**Folding mapping quadcopter with a two-axis camera gimbal and a rescue parachute**

**Who and why**
- Surveyors and inspectors who drive to a site alone, fly a mirrorless camera over it and work near people.

**Targets**
- About 100 aircraft a year.
- Take-off mass: 4 kg at most, the limit in our customers' permits, with 600 g of payload.
- 18 minutes of flight at 4 kg.
- Peak thrust at least 1.8 times take-off weight, for gusts.
- Folded, propellers off: within 900 x 350 x 450 mm.
- Arms fold and batteries change without tools.

**Camera**
- Body 110 mm wide and 50 mm high, lens 57 mm in diameter, 1/4-20 UNC tripod socket, HDMI and remote sockets.
- Live picture to the ground.
- Roll 40° each way; pitch from 40° up to 120° down; follows body motion of 200° a second.
- At least 40 mm above the ground with the gimbal parked level.

**Safety**
- The parachute brings 4 kg down at 6 m/s or less, and works when the autopilot has failed.
- A button on the aircraft stops the motors whatever the autopilot does.

**Environment**
- Dry-weather flying; landings on rough, wet grass.

**Cost**
- Parts and labour under €4,000 without camera; tooling under €3,000 in all.

**Our shop**
- We are a small maker of unmanned aircraft with a machine shop, printers, a composites bench and electronics assembly. The usual suppliers of machined, sheet, cast, moulded and laminated parts, springs, boards and finishes are within reach.

**Design reasoning**

**What 18 minutes at 4 kg asks of the rotors**

Each rotor carries 9.8 N in hover. On a 432 mm propeller, a disc of 0.147 m², the ideal power is 9.8^1.5 / √(2 × 1.225 × 0.147) = 51 W. Four make 205 W, and with propeller, motor and controller losses I reckon on 430 W. Over 0.3 h that is 129 Wh. Two six-cell 4 Ah packs hold 2 × 22.2 × 4 = 178 Wh and weigh 1 kg. A 330 mm propeller would make a smaller aircraft, but power rises as the diameter falls: 563 W, or 169 Wh, which all but empties the packs. So I take 17 inch propellers directly on 45 mm outrunners, with 24.5 N of peak thrust each.

The motors stand 430 mm from the centre, which leaves 608 − 432 = 176 mm between neighbouring tips.

**Getting it into the car**

With rigid arms the aircraft is 665 mm wide over its motor plates. Arms that pull off would fit the case, but put twelve motor contacts in the user's hands at every site. I hinge each arm about a vertical pivot, so that it turns 45° to lie fore and aft. The pivot's radius sets the folded width. At 184 mm it is 2 × (130 + 28.5) = 317 mm; at 220 mm it would be 368 mm and miss the limit. The folded length is 809 mm.

Full thrust bends the pivot by 24.5 × 0.246 = 6.0 N m. A milled 7075 root, screwed between the hub plates, takes the arm's tongue between two cheeks. Two short shoulder screws form the pivot instead of one long bolt, so the motor leads cross between their ends and only bend a little when the arm folds.

Play here would shake the motor, so the lock must clamp. An M4 thumb screw, 26 mm inside the pivot, draws the tongue onto the root's wall. Fingers give 0.2 N m, which is about 0.2 / (0.2 × 0.004) = 250 N, and 250 × 0.026 = 6.5 N m holds the arm against a motor torque of 0.6 N m at most. The screw stays captive in the wall, and a light spring makes a loosened one stand out. Whether vibration loosens it in flight has to be tested.

The arm is a 30 x 12 mm box of 6061 with a 0.8 mm wall. Just outside the knuckle's plug, thrust gives 24.5 × 211 / 476 mm³ = 11 MPa. Aluminium sleeves stop the leg and motor bolts from crushing it.

**Aluminium or laminate**

The hub is two 1.2 mm plates, 30 mm apart. Carbon laminate for plates, trays and arms would save an estimated 140 g. It costs more than sheet, and the pack trays need folded end lips. I drew plates and trays in laser-cut 7075 and accepted the mass; the check shows that it can't stay so.

The tooling limit settles the covers. An injection mould for the canopy alone would exceed it, so canopy, mast, launcher and belt guard are printed in PA12 powder. Roots, knuckles, yoke and roll housing are milled, which sets their inside corner radii. The legs are 12 x 2 mm strip, bent soft, then aged and anodised, in a V under each arm. They set the hub's middle plane 250 mm above the ground.

**A camera that hangs from the hub**

A roll axis through the camera would balance it and suit a direct-drive motor. But camera and cradle sweep about 50 mm around the pitch axis, so the hanger would have to pass behind that circle and reach 113 mm further down. I put the roll axis just under the hub and let the camera hang. The price is a pendulum: 0.6 × 9.81 × 0.125 × sin 45° = 0.52 N m, and about 0.7 N m with yoke and cradle. A geared brushless servo rated at 1.1 N m, 3.5 at peak, holds that.

The servo turns an 8 mm shaft in two 688 bearings, 17 mm apart. At 2 g the rolling parts weigh about 17 N and hang 33 mm ahead of the rear bearing, so the front one carries 17 × 33 / 17 = 33 N. A flat truss joins the shaft to the yoke. The whole unit hangs on four silicone dampers.

On pitch the camera nearly balances: 0.6 × 9.81 × 0.012 = 0.07 N m, and about 0.1 N m with the cradle, against 0.4 rated. A servo on the axis would reach lower than the yoke's foot at full roll, so a mini servo sits higher on the right leg and drives one to one by a 6 mm toothed belt. At its peak of 1.3 N m the belt pulls 1.3 / 0.00955 = 136 N. The cradle is folded from 3 mm 5052, which takes the bends.

The right pitch journal is hollow. Gyro, shutter and video leads pass along the axis and only twist. The stiff HDMI lead would not, so its converter rides under the cradle and three thin cores carry the picture on.

**Throwing a parachute past the propellers**

A 70 mm launcher cannot lie in a 30 mm hub, so it stands behind the canopy. Its mouth is 62 mm above the arms' plane; the propeller hubs end at 58. A spring pressed down by 88 mm pushes with 91 N and stores ½ × 91 × 0.088 = 4 J. The packed parachute needs 81 mm to be out.

A small servo cannot hold 91 N directly. A steel sear holds the piston's stem 6 mm from its pin and rests on the servo's crank 36 mm from it: 91 × 6 / 36 = 15 N. The sear's toe is an arc about the servo's axis, so only friction resists, about 15 × 0.3 × 0.0078 = 0.035 N m against 0.1 rated. A clip through the sear makes it safe on the ground.

Four bridle legs end on spools over the arm roots. About 3.9 kg hang below the canopy. If two legs take an opening of 5 g, each spool sees 3.9 × 49 / 2, about 95 N.

The trigger has its own cell and receiver. The throttle signals pass gates that stay open only while a loop through the stop button and the trigger is closed. A pressed button, a fired trigger or a broken lead stops the motors.

**Leads, assembly and service**

The packs plug in at the tail, and each passes its own fuses on the power board, which also makes 5.3 V and 7.4 V. Speed controllers lie against the arm roots. Three phase wires and two lamp leads run inside each arm.

I build the lower plate with its spacers, dampers and roll unit first, then add the finished arms, then the deck with its boards already on it. Leads come up through windows and are plugged in from above. Spools, trays, launcher and canopy follow. The gimbal goes on next, before camera, packs and propellers: one M3 screw holds it, and four unlike plugs reach its board through the belly, so it comes off with the hub shut. Packs sit in straps.

**Check against the brief**

- Take-off mass: missed. I budgeted 3,750 g with a 350 g camera; the pieces add up to about 3,870 g and leads add 120 g. That is just inside 4 kg, but 600 g of payload makes about 4.24 kg. Laminate would still leave it about 100 g over. So before release plates, trays and arms must become laminate after all, at a higher price, and at least another 100 g must come out of the packs and the milled parts. How much the packs can give up and still fly 18 minutes has to be worked out, and so have the laminate's lay-up and the canopy's nuts, which can be clinched only into metal.
- 18 minutes: 129 of 178 Wh at 4 kg, or of 142 if a fifth stays in the packs, as is usual. The gimbal and electronics have yet to be added to the sum; to be tested.
- Thrust: 98 N, 2.5 times weight at 4 kg; to be tested.
- Folded size: met, 809 x 317 x 384 mm within 900 x 350 x 450.
- No tools for arms and batteries: met, by thumb screws, straps and hand-pulled plugs. Taking the propellers off needs a key.
- Camera fit: met for body and lens, with a slot for the 1/4-20 screw. The 110 mm body stands between arms 162 mm apart, the lens clears the cradle by 1.5 mm, and the 50 mm sweep stays under the yoke at 62. The HDMI and remote plugs aren't in the model yet and must fit in 31 mm. Live picture: range to be tested.
- Gimbal travel: met, 45° each way in roll (40° asked), 45° up to 135° down in pitch (40° to 120° asked). Speed: servos rated at 300° a second; to be tested.
- Ground clearance: met, 49 mm parked level against 40. At full roll it falls to about 36 mm, and neither axis has a brake.
- Parachute: 1.8 m² gives about 5 m/s at a drag coefficient of 1.4, but that belongs to the open mouth's area. By cloth area a round canopy has about 0.8 and falls at 6.7 m/s, over the limit of 6. Unless its maker can show at least 1.3 m² of mouth, it must grow to at least 2.3 m² of cloth, and the launcher with it. The cloth alone then adds about 25 g, which must be saved as well. The trigger needs nothing from the autopilot; both to be tested.
- Motor stop: the gated throttles serve it; to be tested. There is no second switch in the 22.2 V supply, so a controller that ignores a lost signal runs on; before release one must be added or that failure ruled out.
- Wet grass: anodised roots and legs and stainless locks serve it, where bare 6061 legs would pit, but wet carbon eats into aluminium that touches it. So with the change to laminate, the two must be insulated from each other; to be tested.
- Cost: not costed. Parts, labour, tooling and our shop's hours for 100 aircraft a year must be reckoned before release. Printed covers and catalogue servos serve it; laminate raises it, and the moulds for its trays and arms count as tooling.

The legs are springs only up to about 1 m/s. A parachute landing, even at 5 m/s, brings ½ × 4 × 5² = 50 J and bends them, so they unbolt. The two packs must be charged alike before they are joined, or the fuller one can overheat the other and set it on fire. Before release the power board must be changed to keep the packs apart and the motors off until their voltages match, and never to cut out in flight; to be tested. How it switches about 45 A for each pack, and where its transistors shed their heat, has to be worked out. The model has none of the changes named in this section yet: its plates, trays and arms are still aluminium, its packs and milled parts are not lightened, it has no insulation between laminate and aluminium, its parachute and launcher have not grown, its 22.2 V supply has no second switch, and its power board does not keep unequal packs apart.

design.py (build123d, millimetres) builds the pieces and their assembly, and ends with product, the parts list, where each made piece names the folder of its shop programs. Its other words: bodies: what moves as one, the first standing still; joins: how the copies of a body hold; joints: a tree, each at 0 in the pose drawn; stops: copies that meet at the end of a range; couples: gears, screws, belts and cables; springs: their two ends; cables: drawn only; order: each copy with the way it comes from, and how far; show: about six seconds of the product at work; yearly: how many are made in a year; spec: the ratings, loads, sizes and flows of such a product; drives: what moves each axis; tools: tool points with their payload; balances: it walks, flies, swims or balances; tolerances: datums, sizes and fits that matter, by piece. Part 1 of 4:

FILE: design.py
"""Folding mapping quadcopter with a two-axis camera gimbal and a rescue parachute.

The nose points to -y. Heights in the hub are counted from the arms' middle plane.
"""

from math import atan, cos, degrees, radians, sin, sqrt, tan

from build123d import *


# Layout
HUB_Z = 250
ROTOR_R = 430
ARM_ANGLES = (315, 225, 135, 45)
ARM_NAMES = ("front right", "front left", "rear left", "rear right")
SHEET = 1.2
M3_CLEAR, M25_CLEAR, M3_CLOSE, M25_CLOSE = 3.3, 2.8, 3.2, 2.6  # cut by laser, and drilled
LEAD_IN = 0.4

# Arms: x runs outward from the hub's centre
ARM_H, ARM_W = 30, 12
ARM_WALL, TUBE_PLAY = 0.8, 0.2  # the play covers the scatter of the extruded bore
ARM_TOP = ARM_H / 2
TUBE_FROM, TUBE_TO = 195, 400
KNUCKLE_BOLT, LEG_BOLT, MOUNT_BOLTS = 202, 298, (356, 386)
LEAD_HOLE_X, LEAD_HOLE_D = 371, 8
LENS_FROM, LENS_LOW, LENS_HIGH, NOTCH_R, LAMP_X = 384, -13, -3, 2.5, 394
SLEEVE_D, SLEEVE_HOLE = 4.5, 4.6  # each crush sleeve is pushed in through the lower wall and bonded there
PHASE_D = 2.3  # the motors' own 18 AWG leads, which pass the sleeves

# Fold joint
ROOT_FROM, ROOT_W, ROOT_CHEEK = 54, 13, 3.5
ROOT_WALL, FORK_WALL, ROOT_FLANGE, ROOT_SCREWS, ROOT_BOSS = 1.2, 2.2, 1.5, (60, 100), 6
# The cover is bonded along both flanges and bolted at both ends: it closes the root into a box, which bears the twist from the foot
COVER_FROM, COVER_BOLT_XS, COVER_BOLT_Z, COVER_BOSS = 96, (105, 144), 11.3, 3
COVER_BOLTS = [(x, s * COVER_BOLT_Z) for x in COVER_BOLT_XS for s in (1, -1)]
PIVOT_X, PIVOT_D, FOLD = 184, 6, 45  # the arms fold to lie fore and aft
TONGUE_FROM, PLUG_TO, FORK_PLAY, TONGUE_LEAD_IN = 151, 219, 0.06, 0.6  # the knuckle's tongue and its plug in the tube
BUSH_D, BUSH_FLANGE_D, THRUST_T = 7, 11, 0.5
# A DIN 2093 C 12.5 disc spring presses on each cheek with 125 to 155 N, even if its room is 0.1 off; this only steadies the unlocked arm
DISC_D, DISC_BORE, DISC_T, DISC_FREE, DISC_FITTED = 12.5, 6.2, 0.35, 0.8, 0.5
LOCK_X, LOCK_Z, LOCK_HEAD = 158, -7.6, (10, 3)
# The lock is a thumb screw that clamps the tongue on the root's wall: 0.2 N m gives 250 N, which keeps it shut up to 6.5 N m about the pivot.
# Its thread is first run through the tapped wall, where its thin shank then turns freely, so that it cannot be lost
LOCK_M, LOCK_PITCH, LOCK_THREAD, LOCK_SHANK_D, LOCK_SHOULDER_D, LOCK_TURNS = 4, 0.7, 5, 3.1, 6, 8
LOCK_WAY, LOCK_WAY_W, LOCK_WAY_DEPTH = (-2.3, 2.9), 4.6, 5.4  # where the loosened screw's thread lies in the tongue
LOCK_SPRING_D, LOCK_WIRE, LOCK_COILS, LOCK_FREE, LOCK_FITTED = 7.6, 0.6, 3, 11.5, 4.5  # a loosened screw stands out, and is seen
PIVOT_M, PIVOT_THREAD, PIVOT_RELIEF, PIVOT_PLAY, PIVOT_SEAT = 5, 5.7, (3.9, 1.2), 0.03, 1
PIVOT_HEAD_D, PIVOT_HEAD, PIVOT_KEY, PIVOT_KEY_DEPTH = 10, 2, 4, 2.5
STOP_Y, STOP_FROM, STOP_TO = -2, 7.7, 10.5  # from the pivot: the knuckle's lugs stop the folded arm on a horn of each cheek
CORNER_R = 2.2  # left by a 4 mm end mill
WIRE_WAY, WIRE_FLOOR, TONGUE_FLOOR, TONGUE_RIM = 4.2, -3.5, -5, 1.8
GUIDE_FROM, GUIDE_TO, GUIDE_PLAY, GUIDE_WALL = 140, 176, 0.4, 0.9
GUIDE_SEAT, GUIDE_FIT = 0.6, 0.1  # a groove in the root's wall sets the guide's height, angle and end
PHASE_PLUG_X, PHASE_PLUG = 81, (24, 5.3, 13.7)  # MR30, in the root's open inner half
CHANNEL_Y, WALL_Y = ROOT_W / 2 - ROOT_WALL, ROOT_W / 2 - FORK_WALL
PLUG_Y, PLUG_Z = (ARM_W - TUBE_PLAY) / 2 - ARM_WALL, (ARM_H - TUBE_PLAY) / 2 - ARM_WALL
FORK_Z = ARM_TOP - ROOT_CHEEK
TONGUE_Z = FORK_Z - THRUST_T - FORK_PLAY / 2
CHANNEL_END, WALL_END = COVER_BOLT_XS[1] + COVER_BOSS, PIVOT_X - 6
PIVOT_SHOULDER = PIVOT_SEAT + ARM_TOP - TONGUE_Z + DISC_FITTED

# Legs
LEG_W, LEG_T, LEG_TAB_FROM, LEG_TAB, LEG_INNER_TAB = 12, 2, 349, 44.5, 15
LEG_KNEE_R, LEG_FOOT_R, LEG_OUTER_R, LEG_INNER_R = 5, 9, 850, 1050
LEG_TOP_TURN, LEG_OUTER_TURN, LEG_FOOT_TURN, LEG_INNER_TURN, LEG_STRAIGHT = 93, 14, 160, 11, 6

# Rotors
MOUNT_D, MOUNT_T, MOUNT_TAIL_W = 57, 4, 14
MOUNT_VENTS, MOUNT_RIB, MOUNT_BOSS = (9, 24), 6, 9
MOTOR_D, MOTOR_H, MOTOR_PCD = 45, 33, 25  # four M3 on a 25 circle
PROP_ANGLES = (90, 95, 90, 90)  # to the arms
PROP_R, PROP_HUB_T, PROP_HOLES = 216, 6, 12  # bore 4, two M3 12 apart
AEROFOIL = [(1, 0.06), (0.7, 0.38), (0.36, 0.55), (0.1, 0.38), (0, 0), (0.1, -0.33), (0.36, -0.42), (0.7, -0.25), (1, -0.06)]  # of chord and thickness
# Blade stations: radius, leading edge, trailing edge, thickness, pitch angle, height
BLADE = [(5, 8, -8, 5, 0, 3), (20, 9, -9, 4.8, 7, 3), (36, 12, -16, 4, 19, 3), (55, 16, -24, 3.2, 18, 3.5),
         (78, 17, -24, 2.8, 16, 4), (110, 15, -21, 2.3, 12, 4), (145, 13, -17, 1.9, 9, 4), (180, 11, -13, 1.5, 7, 4),
         (203, 8, -10, 1.2, 7, 4), (PROP_R, -1, -9, 0.8, 6, 4)]

# Hub
DECK, BELLY = ARM_TOP + SHEET, -ARM_TOP - SHEET
TOP_R, BOTTOM_R, WAIST, LOBE_W, LOBE_TO = 100, 94, 79, 20, 106
TAIL_W, TAIL_TO = 140, 111
HUB_SPACERS = [(s * x, y) for x, y in ((26, -82), (72, -22), (72, 36), (40, 78)) for s in (1, -1)]
ROOT_HOLES = [(r * cos(radians(a)), r * sin(radians(a))) for a in ARM_ANGLES for r in ROOT_SCREWS]
SPACER_D, HUB_SPACER_D, SPACER_THREAD, TRAY_LIFT, BOARD_LIFT, CLINCH_D = 6, 5, 8, 6, 5, 4.2
ESC_FROM, ESC_SIZE = 58, (44, 9, 24)
# The leads' windows: half width, from and to
TOP_WAY, ARM_WAY, PACK_WAY, WAY_R = (9, -51, -38), (26, 8, 19), (17.5, 74, 84.5), 4
# Each bridle leg ends in a spliced eye round a spool, which is the tray's spacer on an arm root's inner screw; the legs are cut to meet over the centre of mass
SPOOLS, SPOOL_WAIST, SPOOL_D, SPOOL_RIM, BRIDLE_D = ROOT_HOLES[0::2], 7.5, 11, 1.5, 1.5
STUB_X, STUB_Y, STUB_D, STUB_L = 46, 113, 9, 50  # the radios' antennas hang under the tail, clear of plates and packs

# Packs
PACK_X, PACK_SIZE, PACK_CAP, SEAM = 70, (50, 175, 32), 12, 0.4
TRAY_L, PAD_T = 160, 4
LIP_W, LIP_H, LIP_R, LIP_CORNER, LIP_PLAY = 14, 12, 5, 2, 0.5  # a lip at each end of the tray stops the pack
TRAY_Z = DECK + TRAY_LIFT
PACK_Z = TRAY_Z + SHEET + PAD_T
STRAP_Y, STRAP_W, STRAP_T = 15, 30, 1.2
SOCKET_X, SOCKET_Y, SOCKET_HOLES = 53, 103, 22  # XT60 panel socket

# Canopy rows: height, nose y, nose half width, middle half width, tail y, tail half width
CANOPY = [(DECK, -96, 33, 36, 88, 33), (67, -80, 40, 40.5, 88, 36), (78, -80, 34, 38, 83, 33)]
CANOPY_BOW, ROOF_BLEND, WELL_D = 3, 1.5, 8.5
CANOPY_WALL, ROOF_T, CANOPY_SEAT, MAST_PAD, TAIL_SLOT_X = 0.9, 1.2, 2, 2.2, 20
ROOF = CANOPY[-1][0]
NOSE_SCREWS = [(15, -91), (-15, -91)]
TAIL_SCREWS = [(33, 93), (-33, 93)]
BUTTON_Y, BUTTON_D = -27, 7
MAST_Y, MAST_H, CAP_D, CAP_H = 27, 49, 58, 7
MAST_SCREW, GNSS_SEAT = 12, 45

# Lamps under the nose
LAMP_BLOCK, LAMP_Y, LAMP_Z, LAMP_PITCH, LAMP_FEET = (36, 10, 26.5), -86, -3, 7, 14
LAMP_BOARD, LAMP_BOARD_SCREWS, LAMP_BOARD_HOLE, LAMP_PLUG_Z = (33, 20), [(13, 6), (-13, 6)], 2.4, 5

# Electronics
BOARD_T, BOARD_CORNER, BOARD_HOLE = 1.6, 3, 3.2
POWER_BOARD, POWER_Y = (56, 64), 52.5
POWER_HOLES = [(x, y) for y in (-26.5, 26.5) for x in (22.5, -22.5)]
POWER_SCREWS, POWER_Z = [(x, POWER_Y + y) for x, y in POWER_HOLES], DECK + BOARD_LIFT
ESC_PLUG_X, ESC_PINS, ESC_PIN_HOLE, ESC_SOCKET_H, ESC_PLUG_H = 24.3, ((-4.5, -9.5), (2.5, 7.5)), 1.8, 10, 19  # XT30: plus and minus, front and rear socket
PACK_PAD_Y, PACK_PLUS_X, PACK_MINUS_X, PACK_WIRE_HOLE = 28, 6, 14, 3.75
PILOT_PLUG_X, GIMBAL_PLUG_X, FEED_PLUG_Y, PLUG_H, UPRIGHT_PLUG_H = 11, -8, -27.5, 2.2, 7
CUTOFF_BOARD, CUTOFF_HOLE_Y = (56, 21), 5.5
CUTOFF_HOLES = [(x, CUTOFF_HOLE_Y) for x, _ in POWER_HOLES[2:]]
CUTOFF_Y, CUTOFF_Z = POWER_SCREWS[2][1] - CUTOFF_HOLE_Y, POWER_Z + BOARD_T + 2 * BOARD_LIFT
ARM_PLUG_XS, CUTOFF_ROW, THROTTLE_PLUG_X, STOP_PLUG_X, TRIGGER_PLUG_X = (5, 15), 6.6, 0, -12, 12
GIMBAL_BOARD, GIMBAL_HOLES, GIMBAL_BOARD_Y = 38, 30.5, -58
# The gimbal's four sockets, no two alike, look down through a window in the belly: x and height of each
ROLL_SOCKET, VIDEO_SOCKET, GYRO_SOCKET, PITCH_SOCKET, SOCKET_WINDOW = (-14.2, 7), (-4.7, 4.2), (5.4, 4.2), (13.8, 6), (19, 11)
CLIP, CLIP_ROOM, CLIP_T, BELLY_CLIPS = (12, 14), (9.2, 3.1), 0.6, [(0, -31), (0, 12)]
SUPPLY_PLUG_X, ORDER_PLUG_X, UPRIGHT_PLUG_Y = 4.7, -7, 15
GIMBAL_BOARD_Z = -ARM_TOP + BOARD_LIFT
DAMPER_D, DAMPER_H = 10, 10
PILOT_Y, PILOT_SIZE = -16, (39, 54, 16)
PILOT_DAMPERS = [(x, PILOT_Y + y) for x in (14, -14) for y in (-17, 17)]
BALL_D, BALL_WALL, BALL_NECK = 11, 0.6, 5.5  # hollow, 0.3 N/mm each: the autopilot rings at 26 Hz, well under the rotors' 60 to 100
PILOT_Z = DECK + DAMPER_H + SHEET
RADIO_Y, RADIO_SIZE, RECEIVER_SIZE = -66, (52, 26, 10), (40, 22, 8)
TRIGGER_Z, TRIGGER_SIZE = 8, (18, 36, 11)
TAPE = 2

# Parachute launcher, upright behind the canopy
CHUTE_D, CHUTE_WALL, CHUTE_Y, CHUTE_MOUTH, CHUTE_L = 70, 1, 125, 62, 76  # 271 cm3 for 90 g of cloth
CHUTE_BORE, CHUTE_PLAY = CHUTE_D - 2 * CHUTE_WALL, 0.3
CHUTE_FEET, CHUTE_POST_D = [(32, 101), (-32, 101)], 8
LID_T, LID_SKIRT, LID_CORD, LID_SQUEEZE = 1, 5, 2, 0.6
PISTON_T, PISTON_SKIRT, PISTON_BOSS, PISTON_RECESS, OVERTRAVEL = 2, 14, 4, 1.8, 0.6
SPRING_D, SPRING_WIRE, SPRING_COILS, SPRING_FREE, SPRING_FITTED = 32, 2.2, 7.5, 118, 30  # 91 N and 4 J over 88, of which the parachute needs 81 to be out
PISTON_Z = CHUTE_MOUTH - LID_SKIRT - CHUTE_L - PISTON_T
SPRING_Z, WELL_WALL, WELL_FLOOR, CHUTE_FLOOR = PISTON_Z - SPRING_FITTED, 1.2, 3, 1.5
LANYARD_D, LANYARD_R, LANYARD_HOLE, LID_EYE_Z = 1, 11, 2, -1.8  # the piston's lanyard is coiled inside the spring, so that neither can leave the tube
STEM_D, STEM_NECK_D, STEM_L, STEM_NECK, STEM_HEAD, STEM_THREAD = 10, 4, 37, 7, 2.5, 9
STEM_Z = PISTON_Z - PISTON_BOSS - STEM_L
# The sear holds the stem 6 from its pin and rests on the servo's crank 36 from it, which leaves 15 N for the servo
SEAR_T, SEAR_W, SEAR_RISE, SEAR_TAIL, SEAR_OPEN, SEAR_PLAY = 2, 6, 4.5, 36, 35, 0.3
SEAR_PIN, SEAR_PIN_D, SEAR_PIN_L, SAFETY_AT = (9.5, STEM_Z + STEM_HEAD - SEAR_RISE), 3, 12, 11
# On the ground an R-clip pins the sear in its fork, and springs over the fork's underside
SAFETY_D, SAFETY_LAND, SAFETY_CATCH, SAFETY_PULL = 2, 7, 0.8, 30
LATCH_REACH, CRANK_D, HORN_T = 10, 4.5, 3
LATCH_RISE = LATCH_REACH - CRANK_D / 2

# Servos: length, width, output from the end, case before and behind the flange's face, flange length and thickness
ROLL_SERVO, ROLL_SERVO_HOLES = (40, 20, 10, 10, 28, 54, 2.5), [(x, y) for x in (-14, 34) for y in (5, -5)]
PITCH_SERVO, PITCH_SERVO_HOLES = (36, 15, 9, 7, 22.5, 51, 2.5), [(-13, 0), (31, 0)]
LATCH_SERVO, LATCH_SERVO_HOLES = (23, 12, 6, 7, 19, 33, 2), [(-8.5, 0), (19.5, 0)]
SPLINE_TEETH, SPLINE_D, SPLINE_ROOT, SPLINE_L = 25, 5.9, 5.4, 4  # the 25T spline of both gimbal servos
SPLINE_PILOT = SPLINE_ROOT - 0.1
OUTPUT_D, OUTPUT_STEP = 7.5, 0.5

# Roll unit
ROLL_Z, ROLL_RANGE = -41, 45
GIMBAL_DAMPERS = [(x, y) for x in (20, -20) for y in (-30, 62)]
HANGERS = [(x, y) for x in (8.5, -8.5) for y in (25, 37)]
DAMPER_PLATE_T = 2
DAMPER_PLATE_Z = -ARM_TOP + DAMPER_H
HOUSING_Y, HOUSING_L, HOUSING_W, HOUSING_TOP, HOUSING_LOW, HOUSING_LIP, HOUSING_FLANGE = 42.5, 23.5, 24, 14, 10, 1.5, 4.5
ROLL_BEARING = (8, 10.6, 11, 16, 5)  # 688: bore, inner ring, outer ring, outside, width
HOUSING_LIP_D, HANGER_THREAD, STAND_OFF_THREAD, FLANGE_WINDOW = 13, 7, 6, (14, 29.5, -5.5, 5.5, 3)
SLEEVE_BORE, OUTER_SLEEVE_BORE = ROLL_BEARING[0] + 0.1, 14
ROLL_SLEEVE_L = HOUSING_L - HOUSING_LIP - 2 * ROLL_BEARING[4]
SHAFT_COLLAR_D, SERVO_SPACER_L, TRUSS_SLOT = 10.4, 16, 6
SHAFT_FLATS, SHAFT_SHORT = TRUSS_SLOT - 0.04, 0.6  # the shaft ends short, so that the roll screw clamps the truss and both inner rings
FLATS_PLACE = 0.01  # plus or minus, on each flat and each side of the slot
SERVO_STAND = SERVO_SPACER_L + SHEET
SHAFT_COLLAR_L = SERVO_STAND - OUTPUT_STEP - ROLL_SERVO[3]

# Yoke and truss: x across, y up from the roll axis, z forward from the yoke's back
YOKE_Y, YOKE_T, YOKE_WALL, YOKE_FLOOR, TRUSS_T = 13, 12, 1.4, 1.2, 4
YOKE_OUT, YOKE_IN, YOKE_TOP, YOKE_UNDER, YOKE_FOOT, YOKE_CORNER = 106, 92, -21, -33, -139, 36
GUSSET_X, GUSSET_TOP, GUSSET_UNDER = -24, -15, -51
POST_X, POST_Y, POST_W = 66, -23, 6.5
PITCH_Y, PITCH_RANGE, BELT_CENTRES = -113, (-45, 135), 49.5
SERVO_Y, SERVO_SEAT, SERVO_THREAD = PITCH_Y + BELT_CENTRES, 109, 7
PITCH_BEARING, BEARING_FLANGE, BEARING_WALL, PULLEY_WAY = (6, 7.4, 7.8, 10, 3), (11.2, 0.6), 4, 9.5  # MF106
PITCH_SEAT, JOURNAL_D = PITCH_BEARING[3] + 0.02, PITCH_BEARING[0] - 0.02  # room for retaining compound
# The cradle's leads cross on the pitch axis, in a plastic liner inside the journal, and only twist
JOURNAL_BORE, CRADLE_WAY, LINER_BORE, LINER_PROUD = 4.3, 5.2, 3.9, 0.5
BELT_TAKE_UP = 0.5  # the servo slides so far each way on its screws to set the belt
GUARD_FROM, GUARD_TO, GUARD_T, GUARD_H, TIE_X = -90, -68, 1.4, 5.2, 38
ANTENNA_AT, ANTENNA_HOLE_D, ANTENNA_SCREW_X, ANTENNA_L = (-56, -42), 6.5, -44, 38
VIDEO_AT, VIDEO_SIZE, ANTENNA_TAIL = (-79.5, -39.8), (38, 19, 9), (4, 5)  # the transmitter lies beside the socket's tail
ROLL_COLLAR_L = HOUSING_Y - HOUSING_L + HOUSING_LIP - YOKE_Y - TRUSS_T

# Pitch drive: 3GT belt of 159 and pulleys of 20 teeth
PULLEY_TEETH, PULLEY_D, GROOVE_W, GROOVE_DEPTH, PULLEY_W, RIM_D, RIM_T = 20, 18.34, 2, 1.15, 6.3, 21, 0.8
BELT_W, BELT_T, HUB_SCREW_R = 6, 1.3, 6
GROOVE_FROM = 180 / PULLEY_TEETH  # a tooth stands over each of the cradle's screws
JOURNAL_SHOULDER_D, IDLER_D, PULLEY_HUB_D = 7.2, 17, 8.2

# Cradle and camera, from the pitch axis
CRADLE_X, CRADLE_T, CRADLE_DROP, CRADLE_W, CRADLE_ARM_W, CRADLE_BEND_R = 84, 3, 41, 38, 22, 4
CAMERA_AT, CAMERA_PAD_T, TRIPOD_SLOT = (8, 5), 1, (6.5, 16)  # slot for a 1/4-20 UNC screw
CAMERA_Z = -CRADLE_DROP + CRADLE_T + CAMERA_PAD_T
CAMERA_LEFT, CAMERA_W, CAMERA_D, CAMERA_H, CAMERA_FRONT = -68, 110, 24, 50, -8
LENS_D, LENS_Z, LENS_L = 57, 29, 26
GYRO_AT, GYRO_SIZE, CONVERTER_AT, CONVERTER_SIZE = (-14, 4), (20, 16, 4), (34.5, 7), (34, 17, 6)  # under the cradle
CRADLE_WINDOW, CLIP_Y, CLIP_Z = (55, 69, -4, 9), 1, -21  # the HDMI plug passes the window

STAND = (Align.CENTER, Align.CENTER, Align.MIN)


def square(side, y=0):
    return [(i * side / 2, y + j * side / 2) for i in (1, -1) for j in (1, -1)]


def along(xs):
    return [(x, 0) for x in xs]


def holes(d, points):
    with Locations(*points):
        Circle(d / 2, mode=Mode.SUBTRACT)


def span(x0, x1, y0, y1, r=0, mode=Mode.ADD):
    """A rectangle between two x and two y, in the open sketch."""
    with Locations(((x0 + x1) / 2, (y0 + y1) / 2)):
        if r:
            RectangleRounded(abs(x1 - x0), abs(y1 - y0), r, mode=mode)
        else:
            Rectangle(abs(x1 - x0), abs(y1 - y0), mode=mode)


def block(x0, x1, y0, y1, z0, z1, mode=Mode.ADD):
    with Locations(((x0 + x1) / 2, (y0 + y1) / 2, (z0 + z1) / 2)):
        Box(abs(x1 - x0), abs(y1 - y0), abs(z1 - z0), mode=mode)


def rod(d, z0, z1, points=((0, 0),), mode=Mode.ADD):
    with Locations(*[(x, y, min(z0, z1)) for x, y in points]):
        Cylinder(d / 2, abs(z1 - z0), align=STAND, mode=mode)


def drill(d, z0, z1, points=((0, 0),)):
    rod(d, z0, z1, points, Mode.SUBTRACT)


def blind_m3(depth):
    """A tapped hole below z = 0, with the core hole's run-out."""
    drill(3, -depth, 0)
    drill(2.5, -depth - 0.8, 0)


def lead_in(d):
    """The chamfer on a bore that opens at z = 0."""
    with Locations((0, 0, -LEAD_IN)):
        Cone(d / 2, d / 2 + LEAD_IN, LEAD_IN, align=STAND, mode=Mode.SUBTRACT)


def outline(points, r=0):
    """A polygon with all its corners rounded."""
    with BuildSketch() as shape:
        Polygon(*points, align=None)
        if r:
            fillet(shape.vertices(), r)
    return shape.sketch


def mirrored(half):
    """The whole of an outline that is given above the x axis."""
    return half + [(x, -y) for x, y in reversed(half)]


def turned(profile):
    """A solid of revolution about z from points (r, z)."""
    with BuildPart() as part:
        with BuildSketch(Plane.XZ):
            Polygon(*profile, align=None)
        revolve(axis=Axis.Z)
    return part.part


def flat(sketch, thickness):
    with BuildPart() as part:
        extrude(sketch, thickness)
    return part.part


def bush(outside, bore, length, edge=0.2):
    with BuildPart() as part:
        rod(outside, 0, length)
        if edge:
            chamfer(part.edges().filter_by(GeomType.CIRCLE), edge)
        drill(bore, 0, length)
    return part.part


def case(size, r=2):
    """The housing of a bought electronic unit, standing on z = 0."""
    with BuildPart() as part:
        Box(*size, align=STAND)
        fillet(part.edges().filter_by(Axis.Z), r)
        chamfer(part.faces().sort_by(Axis.Z)[-1].edges(), 0.6)
    return part.part


# Hub

def lobes():
    with PolarLocations(0, 4, start_angle=ARM_ANGLES[-1]):
        with Locations((LOBE_TO - 15, 0)):
            RectangleRounded(30, LOBE_W, 5)


def lead_window(sizes, grow=0, mode=Mode.ADD):
    w, y0, y1 = sizes
    span(-w - grow, w + grow, y0 - grow, y1 + grow, WAY_R + grow, mode)


def launcher_notch():
    holes(CHUTE_D + 1, [(0, CHUTE_Y)])


def make_top_plate():
    with BuildSketch() as plan:
        Circle(TOP_R)
        lobes()
        span(-TAIL_W / 2, TAIL_W / 2, 60, TAIL_TO, 6)
        launcher_notch()
        for s in (1, -1):
            add(outline([(s * 36, -19), (s * 60, -43), (s * 64, -13), (s * 64, 27), (s * 60, 43), (s * 36, 19)], 3), mode=Mode.SUBTRACT)
            add(outline([(s * 70, -13), (s * 91, -13), (s * 91, 13), (s * 86, 27), (s * 70, 27)], 3), mode=Mode.SUBTRACT)
            add(outline([(s * 71, -30), (s * 88, -20), (s * 79, -52), (s * 68, -46)], 2), mode=Mode.SUBTRACT)
            add(outline([(s * 30, -47), (s * 54, -71), (s * 30, -71)], 3), mode=Mode.SUBTRACT)
            span(s * 20, s * 31, -26, -5, 4, Mode.SUBTRACT)
            span(s * SOCKET_X - 8.2, s * SOCKET_X + 8.2, SOCKET_Y - 4.3, SOCKET_Y + 4.3, 0.6, Mode.SUBTRACT)
        for window in (TOP_WAY, ARM_WAY, PACK_WAY):
            lead_window(window, mode=Mode.SUBTRACT)
        span(-26, 26, 33, 68, 8, Mode.SUBTRACT)
        span(-14, 14, -26, -6, 6, Mode.SUBTRACT)
        span(-20, 20, RADIO_Y - 8, RADIO_Y + 8, 5, Mode.SUBTRACT)
        holes(M3_CLEAR, ROOT_HOLES + HUB_SPACERS + POWER_SCREWS + CHUTE_FEET)
        holes(BALL_NECK, PILOT_DAMPERS)
        holes(CLINCH_D, NOSE_SCREWS + TAIL_SCREWS)
        holes(M25_CLEAR, [(s * SOCKET_X + t * SOCKET_HOLES / 2, SOCKET_Y) for s in (1, -1) for t in (1, -1)])
    return flat(plan.sketch, SHEET)


def make_bottom_plate():
    with BuildSketch() as plan:
        Circle(BOTTOM_R)
        Rectangle(2 * WAIST, 2 * BOTTOM_R + 2, mode=Mode.INTERSECT)
        lobes()
        for s in (1, -1):
            add(outline([(s * 12, 70), (s * 42, 70), (s * (STUB_X + 8), STUB_Y + 7), (s * 37, STUB_Y + 7), (s * 12, 90)], 5))
        launcher_notch()
        span(-28, 28, 73, 84, 4, Mode.SUBTRACT)
        for s in (1, -1):
            # The yoke and its truss swing up through these notches.
            span(s * 42, s * 110, -9, 23, 4, Mode.SUBTRACT)
            span(s * 18, s * 60, YOKE_Y - 4, 23, 3, Mode.SUBTRACT)
            add(outline([(s * 32, -14), (s * 63, -14), (s * 63, -48)], 3), mode=Mode.SUBTRACT)
            add(outline([(s * 42, 29), (s * 64, 29), (s * 64, 51)], 3), mode=Mode.SUBTRACT)
            add(outline([(s * 26, -41), (s * 56, -71), (s * 36, -78), (s * 26, -72)], 3), mode=Mode.SUBTRACT)
            add(outline([(s * 27, 40), (s * 55, 68), (s * 27, 68)], 3), mode=Mode.SUBTRACT)
        span(-22, 22, -22, 1, 6, Mode.SUBTRACT)
        lead_window((SOCKET_WINDOW[0], GIMBAL_BOARD_Y - SOCKET_WINDOW[1], GIMBAL_BOARD_Y + SOCKET_WINDOW[1]), mode=Mode.SUBTRACT)
        span(-13, 13, 48, 67, 4, Mode.SUBTRACT)
        holes(M3_CLEAR, ROOT_HOLES + HUB_SPACERS + GIMBAL_DAMPERS + square(GIMBAL_HOLES, GIMBAL_BOARD_Y))
        holes(M3_CLEAR, [(LAMP_FEET, LAMP_Y), (-LAMP_FEET, LAMP_Y)])
        holes(SPACER_D + 3, HANGERS)
        holes(M3_CLEAR, CHUTE_FEET)
        holes(BUTTON_D + 0.3, [(STUB_X, STUB_Y), (-STUB_X, STUB_Y)])
    return flat(plan.sketch, SHEET)


def edge_strip(sizes):
    """A rubber channel round the rim of a window, in a plate that lies on z = 0."""
    with BuildPart() as part:
        with BuildSketch(Plane.XY.offset(-0.8)):
            lead_window(sizes, 1.8)
            lead_window(sizes, -0.8, Mode.SUBTRACT)
        extrude(amount=SHEET + 1.6)
        with BuildSketch():
            lead_window(sizes, 3)
            lead_window(sizes, mode=Mode.SUBTRACT)
        extrude(amount=SHEET, mode=Mode.SUBTRACT)
    return part.part


def make_hub_spacer():
    with BuildPart() as part:
        add(bush(HUB_SPACER_D, 2.5, ARM_H))
        drill(3, 0, SPACER_THREAD)
        drill(3, ARM_H - SPACER_THREAD, ARM_H)
    return part.part


def make_tray_spacer():
    return bush(SPACER_D, M3_CLOSE, TRAY_LIFT)


def make_bridle_spool():
    """Its rim keeps the cord off the tray's edge."""
    bore, waist, r, under = M3_CLOSE / 2, SPOOL_WAIST / 2, SPOOL_D / 2, TRAY_LIFT - SPOOL_RIM
    return turned([(bore, 0), (waist - 0.2, 0), (waist, 0.2), (waist, under), (r - 0.6, under), (r, under + 0.6), (r, TRAY_LIFT - 0.2), (r - 0.2, TRAY_LIFT), (bore, TRAY_LIFT)])


def make_board_spacer():
    return bush(SPACER_D, M3_CLOSE, BOARD_LIFT)


LIP_FROM = PACK_SIZE[1] / 2 + LIP_PLAY - LIP_R


def tray_base():
    w, screws = PACK_SIZE[0] / 2, [(x - PACK_X, y) for x, y in ROOT_HOLES if x > 0]
    with BuildSketch() as plan:
        add(outline(mirrored([(-w, TRAY_L / 2), (w - 14, TRAY_L / 2), (w, TRAY_L / 2 - 30)]), 4))
        Rectangle(LIP_W, 2 * LIP_FROM)
        with Locations(*[(x + 4, y) for x, y in screws if x < -w]):
            SlotOverall(17, 9)
        for y0, y1 in ((-58, -23), (-17, 17), (23, 58)):
            span(-w + 7, w - 7, y0, y1, 5, Mode.SUBTRACT)
        span(-w + 5, -6, 63, TRAY_L / 2 - 5, 4, Mode.SUBTRACT)
        span(-w + 5, -6, -63, 5 - TRAY_L / 2, 4, Mode.SUBTRACT)
        holes(M3_CLEAR, screws)
    return plan.sketch


def make_pack_tray():
    outer = LIP_R + SHEET
    with BuildPart() as lip:
        with BuildSketch(Plane.YZ):
            with Locations((LIP_FROM, outer)):
                Circle(outer)
                Circle(LIP_R, mode=Mode.SUBTRACT)
            span(LIP_FROM, LIP_FROM + outer, 0, outer, mode=Mode.INTERSECT)
            span(LIP_FROM + LIP_R, LIP_FROM + outer, outer, LIP_H)
        extrude(amount=LIP_W / 2, both=True)
        fillet(lip.edges().filter_by(Axis.Y).group_by(Axis.Z)[-1], LIP_CORNER)
    with BuildPart() as part:
        extrude(tray_base(), SHEET)
        with PolarLocations(0, 2):
            add(lip.part)
    return part.part


def make_pack_pad():
    with BuildSketch() as plan:
        RectangleRounded(PACK_SIZE[0] - 4, 126, 4)
        RectangleRounded(PACK_SIZE[0] - 18, 106, 4, mode=Mode.SUBTRACT)
    return flat(plan.sketch, PAD_T)


def make_pack():
    with BuildPart() as part:
        Box(*PACK_SIZE, align=STAND)
        fillet(part.edges(), 2)
        # The seams of the case's two end caps
        with BuildSketch(*[Plane.XZ.offset(s * (PACK_SIZE[1] / 2 - PACK_CAP)) for s in (1, -1)]):
            span(-PACK_SIZE[0], PACK_SIZE[0], -1, PACK_SIZE[2] + 1)
            span(SEAM - PACK_SIZE[0] / 2, PACK_SIZE[0] / 2 - SEAM, SEAM, PACK_SIZE[2] - SEAM, 2 - SEAM, Mode.SUBTRACT)
        extrude(amount=SEAM, both=True, mode=Mode.SUBTRACT)
    return part.part


def make_pack_strap():
    w, h = PACK_SIZE[0], PACK_SIZE[2] + PAD_T + SHEET
    with BuildPart() as part:
        with BuildSketch(Plane.XZ):
            span(-w / 2 - STRAP_T, w / 2 + STRAP_T, -STRAP_T, h + STRAP_T, 1.6)
            span(-w / 2 + 6, w / 2 - 1, h, h + 3.5, 1.5)
            span(-w / 2, w / 2, 0, h, mode=Mode.SUBTRACT)
        extrude(amount=STRAP_W / 2, both=True)
        with BuildSketch(Plane.XY.offset(h + 1)):
            span(-w / 2 + 1, -w / 2 + 16, -STRAP_W / 2 - 3, STRAP_W / 2 + 3, 3)
            span(-w / 2 + 5, -w / 2 + 12, -STRAP_W / 2, STRAP_W / 2, 1, Mode.SUBTRACT)
        extrude(amount=4.5)
    return part.part


def make_pack_socket():
    with BuildPart() as part:
        with BuildSketch():
            SlotOverall(SOCKET_HOLES + 6, 8.2)
        extrude(amount=-4)
        block(-8, 8, -4.1, 4.1, -10, SHEET + 1)
        block(-6.8, 6.8, -3, 3, -5, SHEET + 1, Mode.SUBTRACT)
        rod(4.4, -14, -10, [(3.6, 0), (-3.6, 0)])
        drill(2.5, -4, 0, [(SOCKET_HOLES / 2, 0), (-SOCKET_HOLES / 2, 0)])
    return part.part


def make_pack_plug():
    with BuildPart() as part:
        block(-7.8, 7.8, -4, 4, 0, 10)
        fillet(part.edges().filter_by(Axis.Z), 1.5)
        block(-6.82, 6.82, -3.02, 3.02, -7, 0)
    return part.part


def canopy_section(row, inset=0):
    z, nose, nose_w, middle_w, tail, tail_w = row
    nose, tail, nose_w, middle_w, tail_w = nose + inset, tail - inset, nose_w - inset, middle_w - inset, tail_w - inset
    with BuildSketch(Plane.XY.offset(z)) as section:
        with BuildLine():
            ThreePointArc((-nose_w, nose), (0, nose - CANOPY_BOW), (nose_w, nose))
            Polyline((nose_w, nose), (middle_w, 0), (tail_w, tail), (-tail_w, tail), (-middle_w, 0), (-nose_w, nose))
        make_face()
        fillet([v for v in section.vertices() if abs(v.Y) > 1], 4 - inset)
    return section.sketch


def make_canopy():
    room = [*CANOPY[:-1], (ROOF - ROOF_T, *CANOPY[-1][1:])]
    with BuildPart() as hollow:
        loft([canopy_section(row, CANOPY_WALL + 0.1 * k) for k, row in enumerate(room)], ruled=True)
        drill(WELL_D + 3, DECK, ROOF, NOSE_SCREWS)
        block(-45, 45, MAST_Y - 28, MAST_Y + 28, ROOF - MAST_PAD, ROOF, Mode.SUBTRACT)
    with BuildPart() as part:
        loft([canopy_section(row) for row in CANOPY], ruled=True)
        fillet(part.faces().sort_by(Axis.Z)[-1].edges(), ROOF_BLEND)
        with BuildSketch(Plane.XY.offset(DECK)):
            with Locations(*[(x - (1.5 if x > 0 else -1.5), y - 2) for x, y in TAIL_SCREWS]):
                RectangleRounded(11, 13, 4)
        extrude(amount=CANOPY_SEAT)
        add(hollow.part, mode=Mode.SUBTRACT)
        drill(WELL_D, DECK + CANOPY_SEAT, CANOPY[1][0] - 5, NOSE_SCREWS)
        drill(3.4, DECK, DECK + CANOPY_SEAT, NOSE_SCREWS + TAIL_SCREWS)
        # The slot for the parachute trigger's lead and the side vents
        with BuildSketch(Plane.XZ.offset(-78)):
            with Locations((TAIL_SLOT_X, DECK)):
                SlotOverall(62, 3.5, rotation=90)
        extrude(amount=-22, mode=Mode.SUBTRACT)
        with BuildSketch(Plane.YZ):
            with Locations((-35, 42)), GridLocations(9, 1, 4, 1):
                SlotOverall(24, 3, rotation=90)
        extrude(amount=45, both=True, mode=Mode.SUBTRACT)
        drill(BUTTON_D + 0.3, ROOF - 3, ROOF, [(0, BUTTON_Y)])
        drill(10, ROOF - 3, ROOF, [(0, MAST_Y)])
        drill(M3_CLOSE, ROOF - 3, ROOF, [(0, MAST_Y + MAST_SCREW), (0, MAST_Y - MAST_SCREW)])
    return part.part


def make_mast():
    r = CAP_D / 2
    diamond = lambda w, l, corner: outline([(0, -l), (w, 0), (0, l), (-w, 0)], corner)
    with BuildPart() as part:
        extrude(diamond(15.6, 21, 4), GNSS_SEAT - 1)
        add(turned([(0, 38), (10, 38), (20, 44), (r, MAST_H - 2), (r, MAST_H), (r - 1.5, MAST_H), (r - 1.5, MAST_H - 1.2),
                    (22, GNSS_SEAT + 1), (18.3, GNSS_SEAT + 1), (18.3, GNSS_SEAT), (0, GNSS_SEAT)]))
        with BuildSketch(Plane.XY.offset(10)):
            add(diamond(14.3, 19.3, 3))
        extrude(amount=GNSS_SEAT, mode=Mode.SUBTRACT)
        drill(14, 0, 10)
        drill(2.3, 0, 10, [(0, MAST_SCREW), (0, -MAST_SCREW)])
    return part.part


def make_antenna_cap():
    r = CAP_D / 2
    with BuildPart() as part:
        with BuildSketch(Plane.XZ):
            with BuildLine():
                Polyline((r - 3, 1.6), (r - 3, -1), (r - 1.7, -1), (r - 1.7, 0), (r, 0), (r, 1.5))
                TangentArc((0, CAP_H), (r, 1.5), tangent=(1, 0))
                TangentArc((0, CAP_H - 1.2), (r - 3, 1.6), tangent=(1, 0))
                Line((0, CAP_H), (0, CAP_H - 1.2))
            make_face()
        revolve(axis=Axis.Z)
    return part.part


def make_satellite_receiver():
    with BuildPart() as part:
        rod(36, 0, 1.2)
        block(-12.5, 12.5, -12.5, 12.5, 1.2, 5.2)
        block(-6, 6, -7, 7, -2.5, 0)
    return part.part


def make_arming_button():
    return turned([(0, -11), (BUTTON_D / 2, -11), (BUTTON_D / 2, 0), (4.8, 0), (4.8, 1), (3.2, 1.6), (3.2, 3), (2, 4), (0, 4.2)])


def make_stub_antenna():
    r, stud = STUB_D / 2, BUTTON_D / 2
    return turned([(0, -STUB_L), (2, -STUB_L), (3, 2 - STUB_L), (r - 0.5, -14), (r, -12), (r, 0), (stud, 0), (stud, 5), (0, 5)])


def make_button_nut():
    with BuildSketch() as plan:
        RegularPolygon(5, 6, major_radius=False)
        holes(BUTTON_D, [(0, 0)])
    return flat(plan.sketch, 2)


def make_lamp_block():
    w, d, h = LAMP_BLOCK
    with BuildPart() as part:
        block(-w / 2, w / 2, -d / 2, d / 2, -ARM_TOP, h - ARM_TOP)
        fillet(part.edges().filter_by(Axis.Z).group_by(Axis.Y)[0], 2)
        block(-10.5, 10.5, -d / 2 + 3, d / 2, -13, 10, Mode.SUBTRACT)
        drill(2.3, -ARM_TOP, -ARM_TOP + 10.5, [(LAMP_FEET, 0), (-LAMP_FEET, 0)])
        with BuildSketch(Plane.XZ):
            with Locations((0, LAMP_Z)), GridLocations(LAMP_PITCH, 1, 3, 1):
                Circle(1.6)
        extrude(amount=d, mode=Mode.SUBTRACT)
        with BuildSketch(Plane.XZ.offset(-d / 2)):
            with Locations(*LAMP_BOARD_SCREWS):
                Circle(0.85)
        extrude(amount=7, mode=Mode.SUBTRACT)
    return part.part


def make_light_pipe():
    return turned([(0, -7), (1.5, -7), (1.5, 0), (2, 0), (2, 0.4), (1.2, 1), (0, 1.2)])


def board(width, length, *drilled):
    with BuildSketch() as plan:
        RectangleRounded(width, length, BOARD_CORNER)
        for d, points in drilled:
            holes(d, points)
    return flat(plan.sketch, BOARD_T)


def make_power_board():
    packs = [(s * x, -PACK_PAD_Y) for s in (1, -1) for x in (PACK_PLUS_X, PACK_MINUS_X)]
    controllers = [(s * ESC_PLUG_X, -y) for s in (1, -1) for pins in ESC_PINS for y in pins]
    return board(*POWER_BOARD, (BOARD_HOLE, POWER_HOLES), (PACK_WIRE_HOLE, packs), (ESC_PIN_HOLE, controllers))


def make_cutoff_board():
    return board(*CUTOFF_BOARD, (BOARD_HOLE, CUTOFF_HOLES))


def make_gimbal_board():
    return board(GIMBAL_BOARD, GIMBAL_BOARD, (BOARD_HOLE, square(GIMBAL_HOLES)))


def make_lamp_board():
    return board(*LAMP_BOARD, (LAMP_BOARD_HOLE, LAMP_BOARD_SCREWS))


def make_autopilot_tray():
    with BuildSketch() as plan:
        RectangleRounded(PILOT_SIZE[0], PILOT_SIZE[1] - 9, 5)
        RectangleRounded(18, 14, 4, mode=Mode.SUBTRACT)
        holes(BALL_NECK, [(x, y - PILOT_Y) for x, y in PILOT_DAMPERS])
    return flat(plan.sketch, SHEET)


def make_autopilot_pad():
    with BuildSketch() as plan:
        RectangleRounded(36, 25, 4)
    return flat(plan.sketch, TAPE)


def make_damper():
    r = DAMPER_D / 2
    with BuildPart() as part:
        add(turned([(0, 0), (r, 0), (r, 1.5), (r - 1, 4), (r - 1, DAMPER_H - 4), (r, DAMPER_H - 1.5), (r, DAMPER_H), (0, DAMPER_H)]))
        drill(3, 0, 4.5)
        drill(3, DAMPER_H - 4.5, DAMPER_H)
    return part.part


def make_damping_ball():
    """Its lips are drawn through a hole in the deck and in the tray."""
    neck, middle, seat = BALL_NECK / 2, DAMPER_H / 2, 4
    lip, bore = neck + 0.8, neck - 1.1
    with BuildPart() as half:
        with BuildSketch(Plane.XZ):
            with BuildLine():
                Polyline((seat - BALL_WALL, 1), (bore, 1), (bore, -SHEET - 1), (neck, -SHEET - 1), (lip, -SHEET), (neck, -SHEET), (neck, 0), (seat, 0), (seat, 1))
                TangentArc((BALL_D / 2, middle), (seat, 1), tangent=(0, -1))
                Line((BALL_D / 2, middle), (BALL_D / 2 - BALL_WALL, middle))
                TangentArc((BALL_D / 2 - BALL_WALL, middle), (seat - BALL_WALL, 1), tangent=(0, -1))
            make_face()
        revolve(axis=Axis.Z)
        mirror(about=Plane.XY.offset(middle))
    return half.part


def make_speed_controller():
    length, thick, high = ESC_SIZE
    with BuildPart() as part:
        Box(length, thick, high)
        fillet(part.edges().filter_by(Axis.X), 2)
        with Locations((0, thick / 2, 0)), Locations(*[(0, 0, z) for z in (-7.5, -4.5, -1.5, 1.5, 4.5, 7.5)]):
            Box(length - 10, 2.4, 1.4, mode=Mode.SUBTRACT)
    return part.part


# Parachute launcher: about the tube's axis, at the hub's heights; the sear lies in the plane of y and z

LATCH_AT = (SEAR_PIN[0] + SEAR_TAIL, SEAR_PIN[1] + LATCH_RISE)
LATCH_SEAT = -SEAR_T / 2 - SEAR_PLAY - HORN_T - OUTPUT_STEP - LATCH_SERVO[3]
LATCH_SCREWS = [(LATCH_AT[0] - x, LATCH_AT[1]) for x, _ in LATCH_SERVO_HOLES]
TRIGGER_PAD = CHUTE_D / 2 + 0.3


def make_parachute_tube():
    r, bore, well, guide = CHUTE_D / 2, CHUTE_BORE / 2, SPRING_D / 2 + 1, STEM_D / 2 + CHUTE_PLAY
    floor, base = PISTON_Z - PISTON_SKIRT - OVERTRAVEL, SPRING_Z - WELL_FLOOR
    feet, (pin_y, pin_z) = [(x, y - CHUTE_Y) for x, y in CHUTE_FEET], SEAR_PIN
    with BuildPart() as part:
        add(turned([(0, base), (well + WELL_WALL, base), (well + WELL_WALL, floor - CHUTE_FLOOR), (r, floor - CHUTE_FLOOR), (r, CHUTE_MOUTH), (0, CHUTE_MOUTH)]))
        # Two posts, which are screwed between the hub's plates, and the trigger's pad
        with BuildSketch(Plane.XY.offset(-ARM_TOP)):
            for x, y in feet:
                with Locations((x, y)):
                    Circle(CHUTE_POST_D / 2)
                with Locations((0.9 * x, 0.9 * y)):
                    Rectangle(6, 4, rotation=degrees(atan(y / x)))
        extrude(amount=ARM_H)
        drill(4, -ARM_TOP, ARM_TOP, feet)
        block(-7, 7, 0, TRIGGER_PAD, TRIGGER_Z - 15, TRIGGER_Z + 15)
        # The servo's bracket, which also ties the sear's fork to the well and the floor
        with BuildSketch(Plane.YZ.offset(LATCH_SEAT)):
            (outer, z), (inner, _) = LATCH_SCREWS
            Polygon((pin_y, z - 3.5), (outer + 2.9, z - 3.5), (outer + 2.9, z + 9), (r - 4, floor + 2), (pin_y, floor), align=None)
            span(inner + 2.3, outer - 2.3, z - 4, z + LATCH_SERVO[1] / 2 + 0.3, mode=Mode.SUBTRACT)
            holes(1.7, LATCH_SCREWS)
        extrude(amount=6)
        # The sear's fork, with its stop, and a hole and a land for the safety clip
        with BuildSketch(Plane.YZ):
            safety, land = pin_y + SAFETY_AT, pin_z - SAFETY_LAND
            add(outline([(guide + 0.4, base + 1), (guide + 0.4, pin_z - 4), (pin_y + 4, pin_z - 11), (safety - 2, land), (safety + 3, land),
                         (safety + 3, pin_z + 3), (well - 1, base + 1)], 0.8))
        extrude(amount=SEAR_PIN_L / 2, both=True)
        with BuildSketch(Plane.YZ):
            span(0, r, pin_z - 15, base)
            with Locations(Pos(*SEAR_PIN) * Rot(0, 0, -SEAR_OPEN)):
                span(4.5, 15, -SEAR_W / 2, -15, mode=Mode.SUBTRACT)
        extrude(amount=SEAR_T / 2 + SEAR_PLAY, both=True, mode=Mode.SUBTRACT)
        with BuildSketch(Plane.YZ):
            with Locations(SEAR_PIN):
                Circle(SEAR_PIN_D / 2 + 0.05)
            with Locations((safety, pin_z)):
                Circle((SAFETY_D + SEAR_PLAY) / 2)
        extrude(amount=SEAR_PIN_L, both=True, mode=Mode.SUBTRACT)
        # The bore, the spring's well and the stem's guide
        add(turned([(0, base), (guide + 0.8, base), (guide, base + 0.8), (guide, SPRING_Z + 6), (guide + 1.5, SPRING_Z + 6), (guide + 4, SPRING_Z), (well, SPRING_Z),
                    (well, floor), (bore, floor), (bore, CHUTE_MOUTH - 1), (bore + 0.4, CHUTE_MOUTH), (0, CHUTE_MOUTH)]), mode=Mode.SUBTRACT)
        drill(LANYARD_HOLE, base, SPRING_Z, [(0, -LANYARD_R)])
        with Locations((0, 0, floor)), PolarLocations(bore - 8, 3, -90, 270):  # air comes in behind the piston, and rain drains
            Cylinder(5, 3 * CHUTE_FLOOR, mode=Mode.SUBTRACT)
        with BuildSketch(Plane.YZ):  # ways out for the bridle's legs
            with Locations((0, CHUTE_MOUTH)):
                SlotOverall(2 * LID_SKIRT + 8, 5, rotation=90)
        extrude(amount=r, both=True, mode=Mode.SUBTRACT)
    return part.part

def make_parachute_piston():
    r, spigot = CHUTE_BORE / 2 - CHUTE_PLAY, SPRING_D / 2 - SPRING_WIRE - 0.4
    with BuildPart() as part:
        add(turned([(0, -PISTON_BOSS), (STEM_D / 2 + 1, -PISTON_BOSS), (spigot, -2), (spigot, 0), (SPRING_D / 2 + 1, 0), (SPRING_D / 2 + 4, 0.7), (r - 0.9, 0.7),
                    (r - 0.9, -PISTON_SKIRT), (r, -PISTON_SKIRT), (r, PISTON_T), (0, PISTON_T)]))
        drill(3.4, -PISTON_BOSS, PISTON_T)
        drill(6.2, PISTON_T - PISTON_RECESS, PISTON_T)
        drill(LANYARD_HOLE, -PISTON_BOSS, PISTON_T, [(0, -LANYARD_R)])
    return part.part


def make_piston_stem():
    r, neck, top = STEM_D / 2, STEM_NECK_D / 2, STEM_HEAD + STEM_NECK
    with BuildPart() as part:
        add(turned([(0, 0), (r - 0.5, 0), (r, 0.5), (r, STEM_HEAD), (neck, STEM_HEAD), (neck, top), (r, top), (r, STEM_L), (0, STEM_L)]))
        with Locations((0, 0, STEM_L)):
            blind_m3(STEM_THREAD)
    return part.part


def make_sear():
    """About its pin. The toe is an arc about the servo's axis, so that the load cannot turn the crank."""
    w, tip, throat = SEAR_W / 2, STEM_NECK_D / 2 + SEAR_PLAY - SEAR_PIN[0], STEM_D / 2 + 0.5 - SEAR_PIN[0]
    with BuildSketch() as plan:
        with Locations((SEAR_TAIL, LATCH_RISE)):
            Circle(LATCH_RISE)
        span(SEAR_TAIL - 6, SEAR_TAIL + 3, -w, w, mode=Mode.INTERSECT)
        Polygon((throat, SEAR_RISE), (throat, 0), (0, -w), (SAFETY_AT + 3, -w), (SEAR_TAIL - 3, 0.6), (SEAR_TAIL + 3, 1), (SEAR_TAIL + 3, 4), (w + 2, w),
                (1, SEAR_RISE + 3), (-3, SEAR_RISE + 3), (tip, SEAR_RISE + 1.5), (tip, SEAR_RISE), align=None)
        Circle(-throat)
        holes(SEAR_PIN_D + 0.2, [(0, 0)])
        holes(SAFETY_D + SEAR_PLAY, [(SAFETY_AT, 0)])
    return flat(plan.sketch, SEAR_T)


def make_parachute_spring():
    return bush(SPRING_D, SPRING_D - 2 * SPRING_WIRE, SPRING_FITTED, 0)


def make_parachute():
    with BuildPart() as part:
        rod(CHUTE_BORE - 2 * CHUTE_PLAY, 0, CHUTE_L)
        fillet(part.edges().filter_by(GeomType.CIRCLE), 2)
    return part.part


LID_GROOVE = CHUTE_BORE / 2 - LID_CORD + LID_SQUEEZE


def make_parachute_lid():
    """A push-in cap, which the parachute takes with it on a lanyard."""
    r, skirt, inner, half = CHUTE_D / 2, CHUTE_BORE / 2 - CHUTE_PLAY, LID_GROOVE - 0.9, LID_CORD / 2 + 0.3
    middle = -LID_SKIRT / 2
    with BuildPart() as part:
        add(turned([(0, 0), (inner, 0), (inner, -LID_SKIRT), (skirt - 0.4, -LID_SKIRT), (skirt, 0.4 - LID_SKIRT), (skirt, middle - half), (LID_GROOVE, middle - half),
                    (LID_GROOVE, middle + half), (skirt, middle + half), (skirt, 0), (r, 0), (r, LID_T - 0.5), (r - 0.5, LID_T), (0, LID_T)]))
        with BuildSketch(Plane.XZ):
            span(-4, 4, 0.5 - LID_SKIRT, 0.5, 1)
            holes(LANYARD_HOLE, [(0, LID_EYE_Z)])
        extrude(amount=1, both=True)
    return part.part


def make_lid_seal():
    with BuildPart() as part:
        Torus(LID_GROOVE + LID_CORD / 2, LID_CORD / 2)
    return part.part


def make_safety_clip():
    """Its straight leg lies along x; the other leg's bend catches behind the fork."""
    half, under = SEAR_PIN_L / 2, -SAFETY_LAND - SAFETY_D / 2
    with BuildPart() as part:
        with BuildLine(Plane.XZ) as wire:
            FilletPolyline((-half - 6, 0), (half + 18, 0), (half + 18, under), (-half - 0.6, under), (-half - 3.6, under + 1.5 * SAFETY_CATCH), (-half - 9, under - 1.5), radius=3)
        with BuildSketch(Plane.YZ.offset(-half - 6)):
            Circle(SAFETY_D / 2)
        sweep(path=wire.wire())
    return part.part


def make_safety_flag():
    """Hangs by its eye on the clip's lower leg."""
    with BuildSketch() as plan:
        span(-6, 6, -25, 3, 3)
        holes(SAFETY_D + 1, [(0, -0.5)])
    return flat(plan.sketch, 0.6)


def servo_case(sizes, screws, hole, output_d):
    """The output turns about z; the face of the flange is z = 0."""
    length, width, off, nose, tail, flange_l, flange_t = sizes
    middle = length / 2 - off
    with BuildPart() as part:
        block(-off, length - off, -width / 2, width / 2, -tail, nose)
        fillet(part.edges().filter_by(Axis.Z), 1.2)
        with BuildSketch():
            span(middle - flange_l / 2, middle + flange_l / 2, -width / 2 + 1.5, width / 2 - 1.5, 1.5)
            holes(hole, screws)
        extrude(amount=-flange_t)
        drill(output_d + 0.1, nose - 6, nose)
    return part.part


def spline_points():
    """The outline of a servo's spline: a flat crest and a flat root to each tooth."""
    step = 360 / SPLINE_TEETH
    corners = [(d / 2, (k + part) * step) for k in range(SPLINE_TEETH) for d, part in ((SPLINE_D, -0.1), (SPLINE_D, 0.1), (SPLINE_ROOT, 0.4), (SPLINE_ROOT, 0.6))]
    return [(r * cos(radians(a)), r * sin(radians(a))) for r, a in corners]


def servo_output(thread):
    """z = 0 is the shoulder under the spline."""
    with BuildPart() as part:
        rod(OUTPUT_D, -6 - OUTPUT_STEP, 0)
        extrude(outline(spline_points()), SPLINE_L)
        drill(thread, -5, SPLINE_L)
    return part.part


def make_latch_horn():
    with BuildPart() as part:
        rod(4.8, -6 - OUTPUT_STEP, 0)
        with BuildSketch():
            with Locations((0, LATCH_REACH / 2)):
                SlotCenterToCenter(LATCH_REACH, 7, rotation=90)
            holes(2.5, [(0, LATCH_REACH)])
        extrude(amount=HORN_T)
    return part.part


# Arms

def root_pockets():
    """What is milled out of the root's open side, in x and height: the channel, and the same with the fork."""
    boss, flange = ARM_TOP - ROOT_BOSS, ARM_TOP - ROOT_FLANGE
    inner, outer, (first, second) = ROOT_SCREWS[0] + 4, ROOT_SCREWS[1] - 4, COVER_BOLT_XS
    channel = [(ROOT_FROM - 6, boss), (inner, boss), (inner, flange), (outer, flange), (outer, boss), (first + COVER_BOSS, boss),
               (first + COVER_BOSS, flange), (second - COVER_BOSS, flange), (second - COVER_BOSS, boss), (CHANNEL_END, boss)]
    fork = [(TONGUE_FROM - 1, FORK_Z), (PIVOT_X + 15, FORK_Z)]
    return outline(mirrored(channel), CORNER_R), outline(mirrored(channel + fork), CORNER_R)


def guide_key(play=0):
    """The lead guide's back, in x and height, or with play its groove."""
    z = WIRE_WAY - GUIDE_PLAY + play
    with BuildSketch() as key:
        span(GUIDE_FROM - play, GUIDE_TO + play, -z, z, CORNER_R + play)
    return key.sketch


def make_arm_root():
    w = ROOT_W / 2
    with BuildPart() as part:
        with BuildSketch() as plan:
            with Locations(Pos(PIVOT_X, 0) * Rot(0, 0, FOLD)):
                span(0, STOP_TO, STOP_Y, w)
            span(ROOT_FROM, PIVOT_X + STOP_TO, -w, w, mode=Mode.INTERSECT)
            span(ROOT_FROM, PIVOT_X, -w, w)
            with Locations((PIVOT_X, 0)):
                Circle(w)
            fillet([v for v in plan.vertices() if 1 < v.Y < w - 1], CORNER_R)
        extrude(amount=ARM_TOP, both=True)
        for pocket, floor in zip(root_pockets(), (CHANNEL_Y, WALL_Y)):
            with BuildSketch(Plane.XZ.offset(-floor)):
                add(pocket)
            extrude(amount=ROOT_W, mode=Mode.SUBTRACT)
        with BuildSketch(Plane.XZ):
            span(WALL_END, PIVOT_X + 15, -FORK_Z, FORK_Z, CORNER_R)
            with Locations(*COVER_BOLTS):
                Circle(M25_CLOSE / 2)
            with Locations((LOCK_X, LOCK_Z)):
                Circle(LOCK_M / 2)
        extrude(amount=w, both=True, mode=Mode.SUBTRACT)
        with BuildSketch(Plane.XZ.offset(-WALL_Y)):
            add(guide_key(GUIDE_FIT))
        extrude(amount=-GUIDE_SEAT, mode=Mode.SUBTRACT)
        drill(3, -ARM_TOP, ARM_TOP, [(x, 0) for x in ROOT_SCREWS])
        drill(BUSH_D, -ARM_TOP, ARM_TOP, [(PIVOT_X, 0)])
        with Locations(*[Plane((PIVOT_X, 0, s * ARM_TOP), z_dir=(0, 0, s)) for s in (1, -1)]):
            lead_in(BUSH_D)
    return part.part


def make_root_cover():
    with BuildSketch() as plan:
        span(COVER_FROM, TONGUE_FROM - 1, 0.2 - ARM_TOP, ARM_TOP - 0.2, 2)
        holes(M25_CLEAR, COVER_BOLTS)
    return flat(plan.sketch, SHEET)


def lock_way():
    """Lets the tongue swing off the loosened screw's thread."""
    with BuildSketch() as slot:
        with Locations((LOCK_X + sum(LOCK_WAY) / 2, LOCK_Z)):
            SlotOverall(LOCK_WAY[1] - LOCK_WAY[0], LOCK_WAY_W)
    return slot.sketch


def tongue_pocket():
    """Lightens the tongue, and leaves a block for the lock's thread."""
    rim, end, lock = TONGUE_Z - TONGUE_RIM, TONGUE_FROM + TONGUE_RIM, LOCK_X + 5
    return outline([(end, -WIRE_WAY), (lock, -WIRE_WAY), (lock, -rim), (WALL_END, -rim), (WALL_END, rim), (end, rim)], CORNER_R)
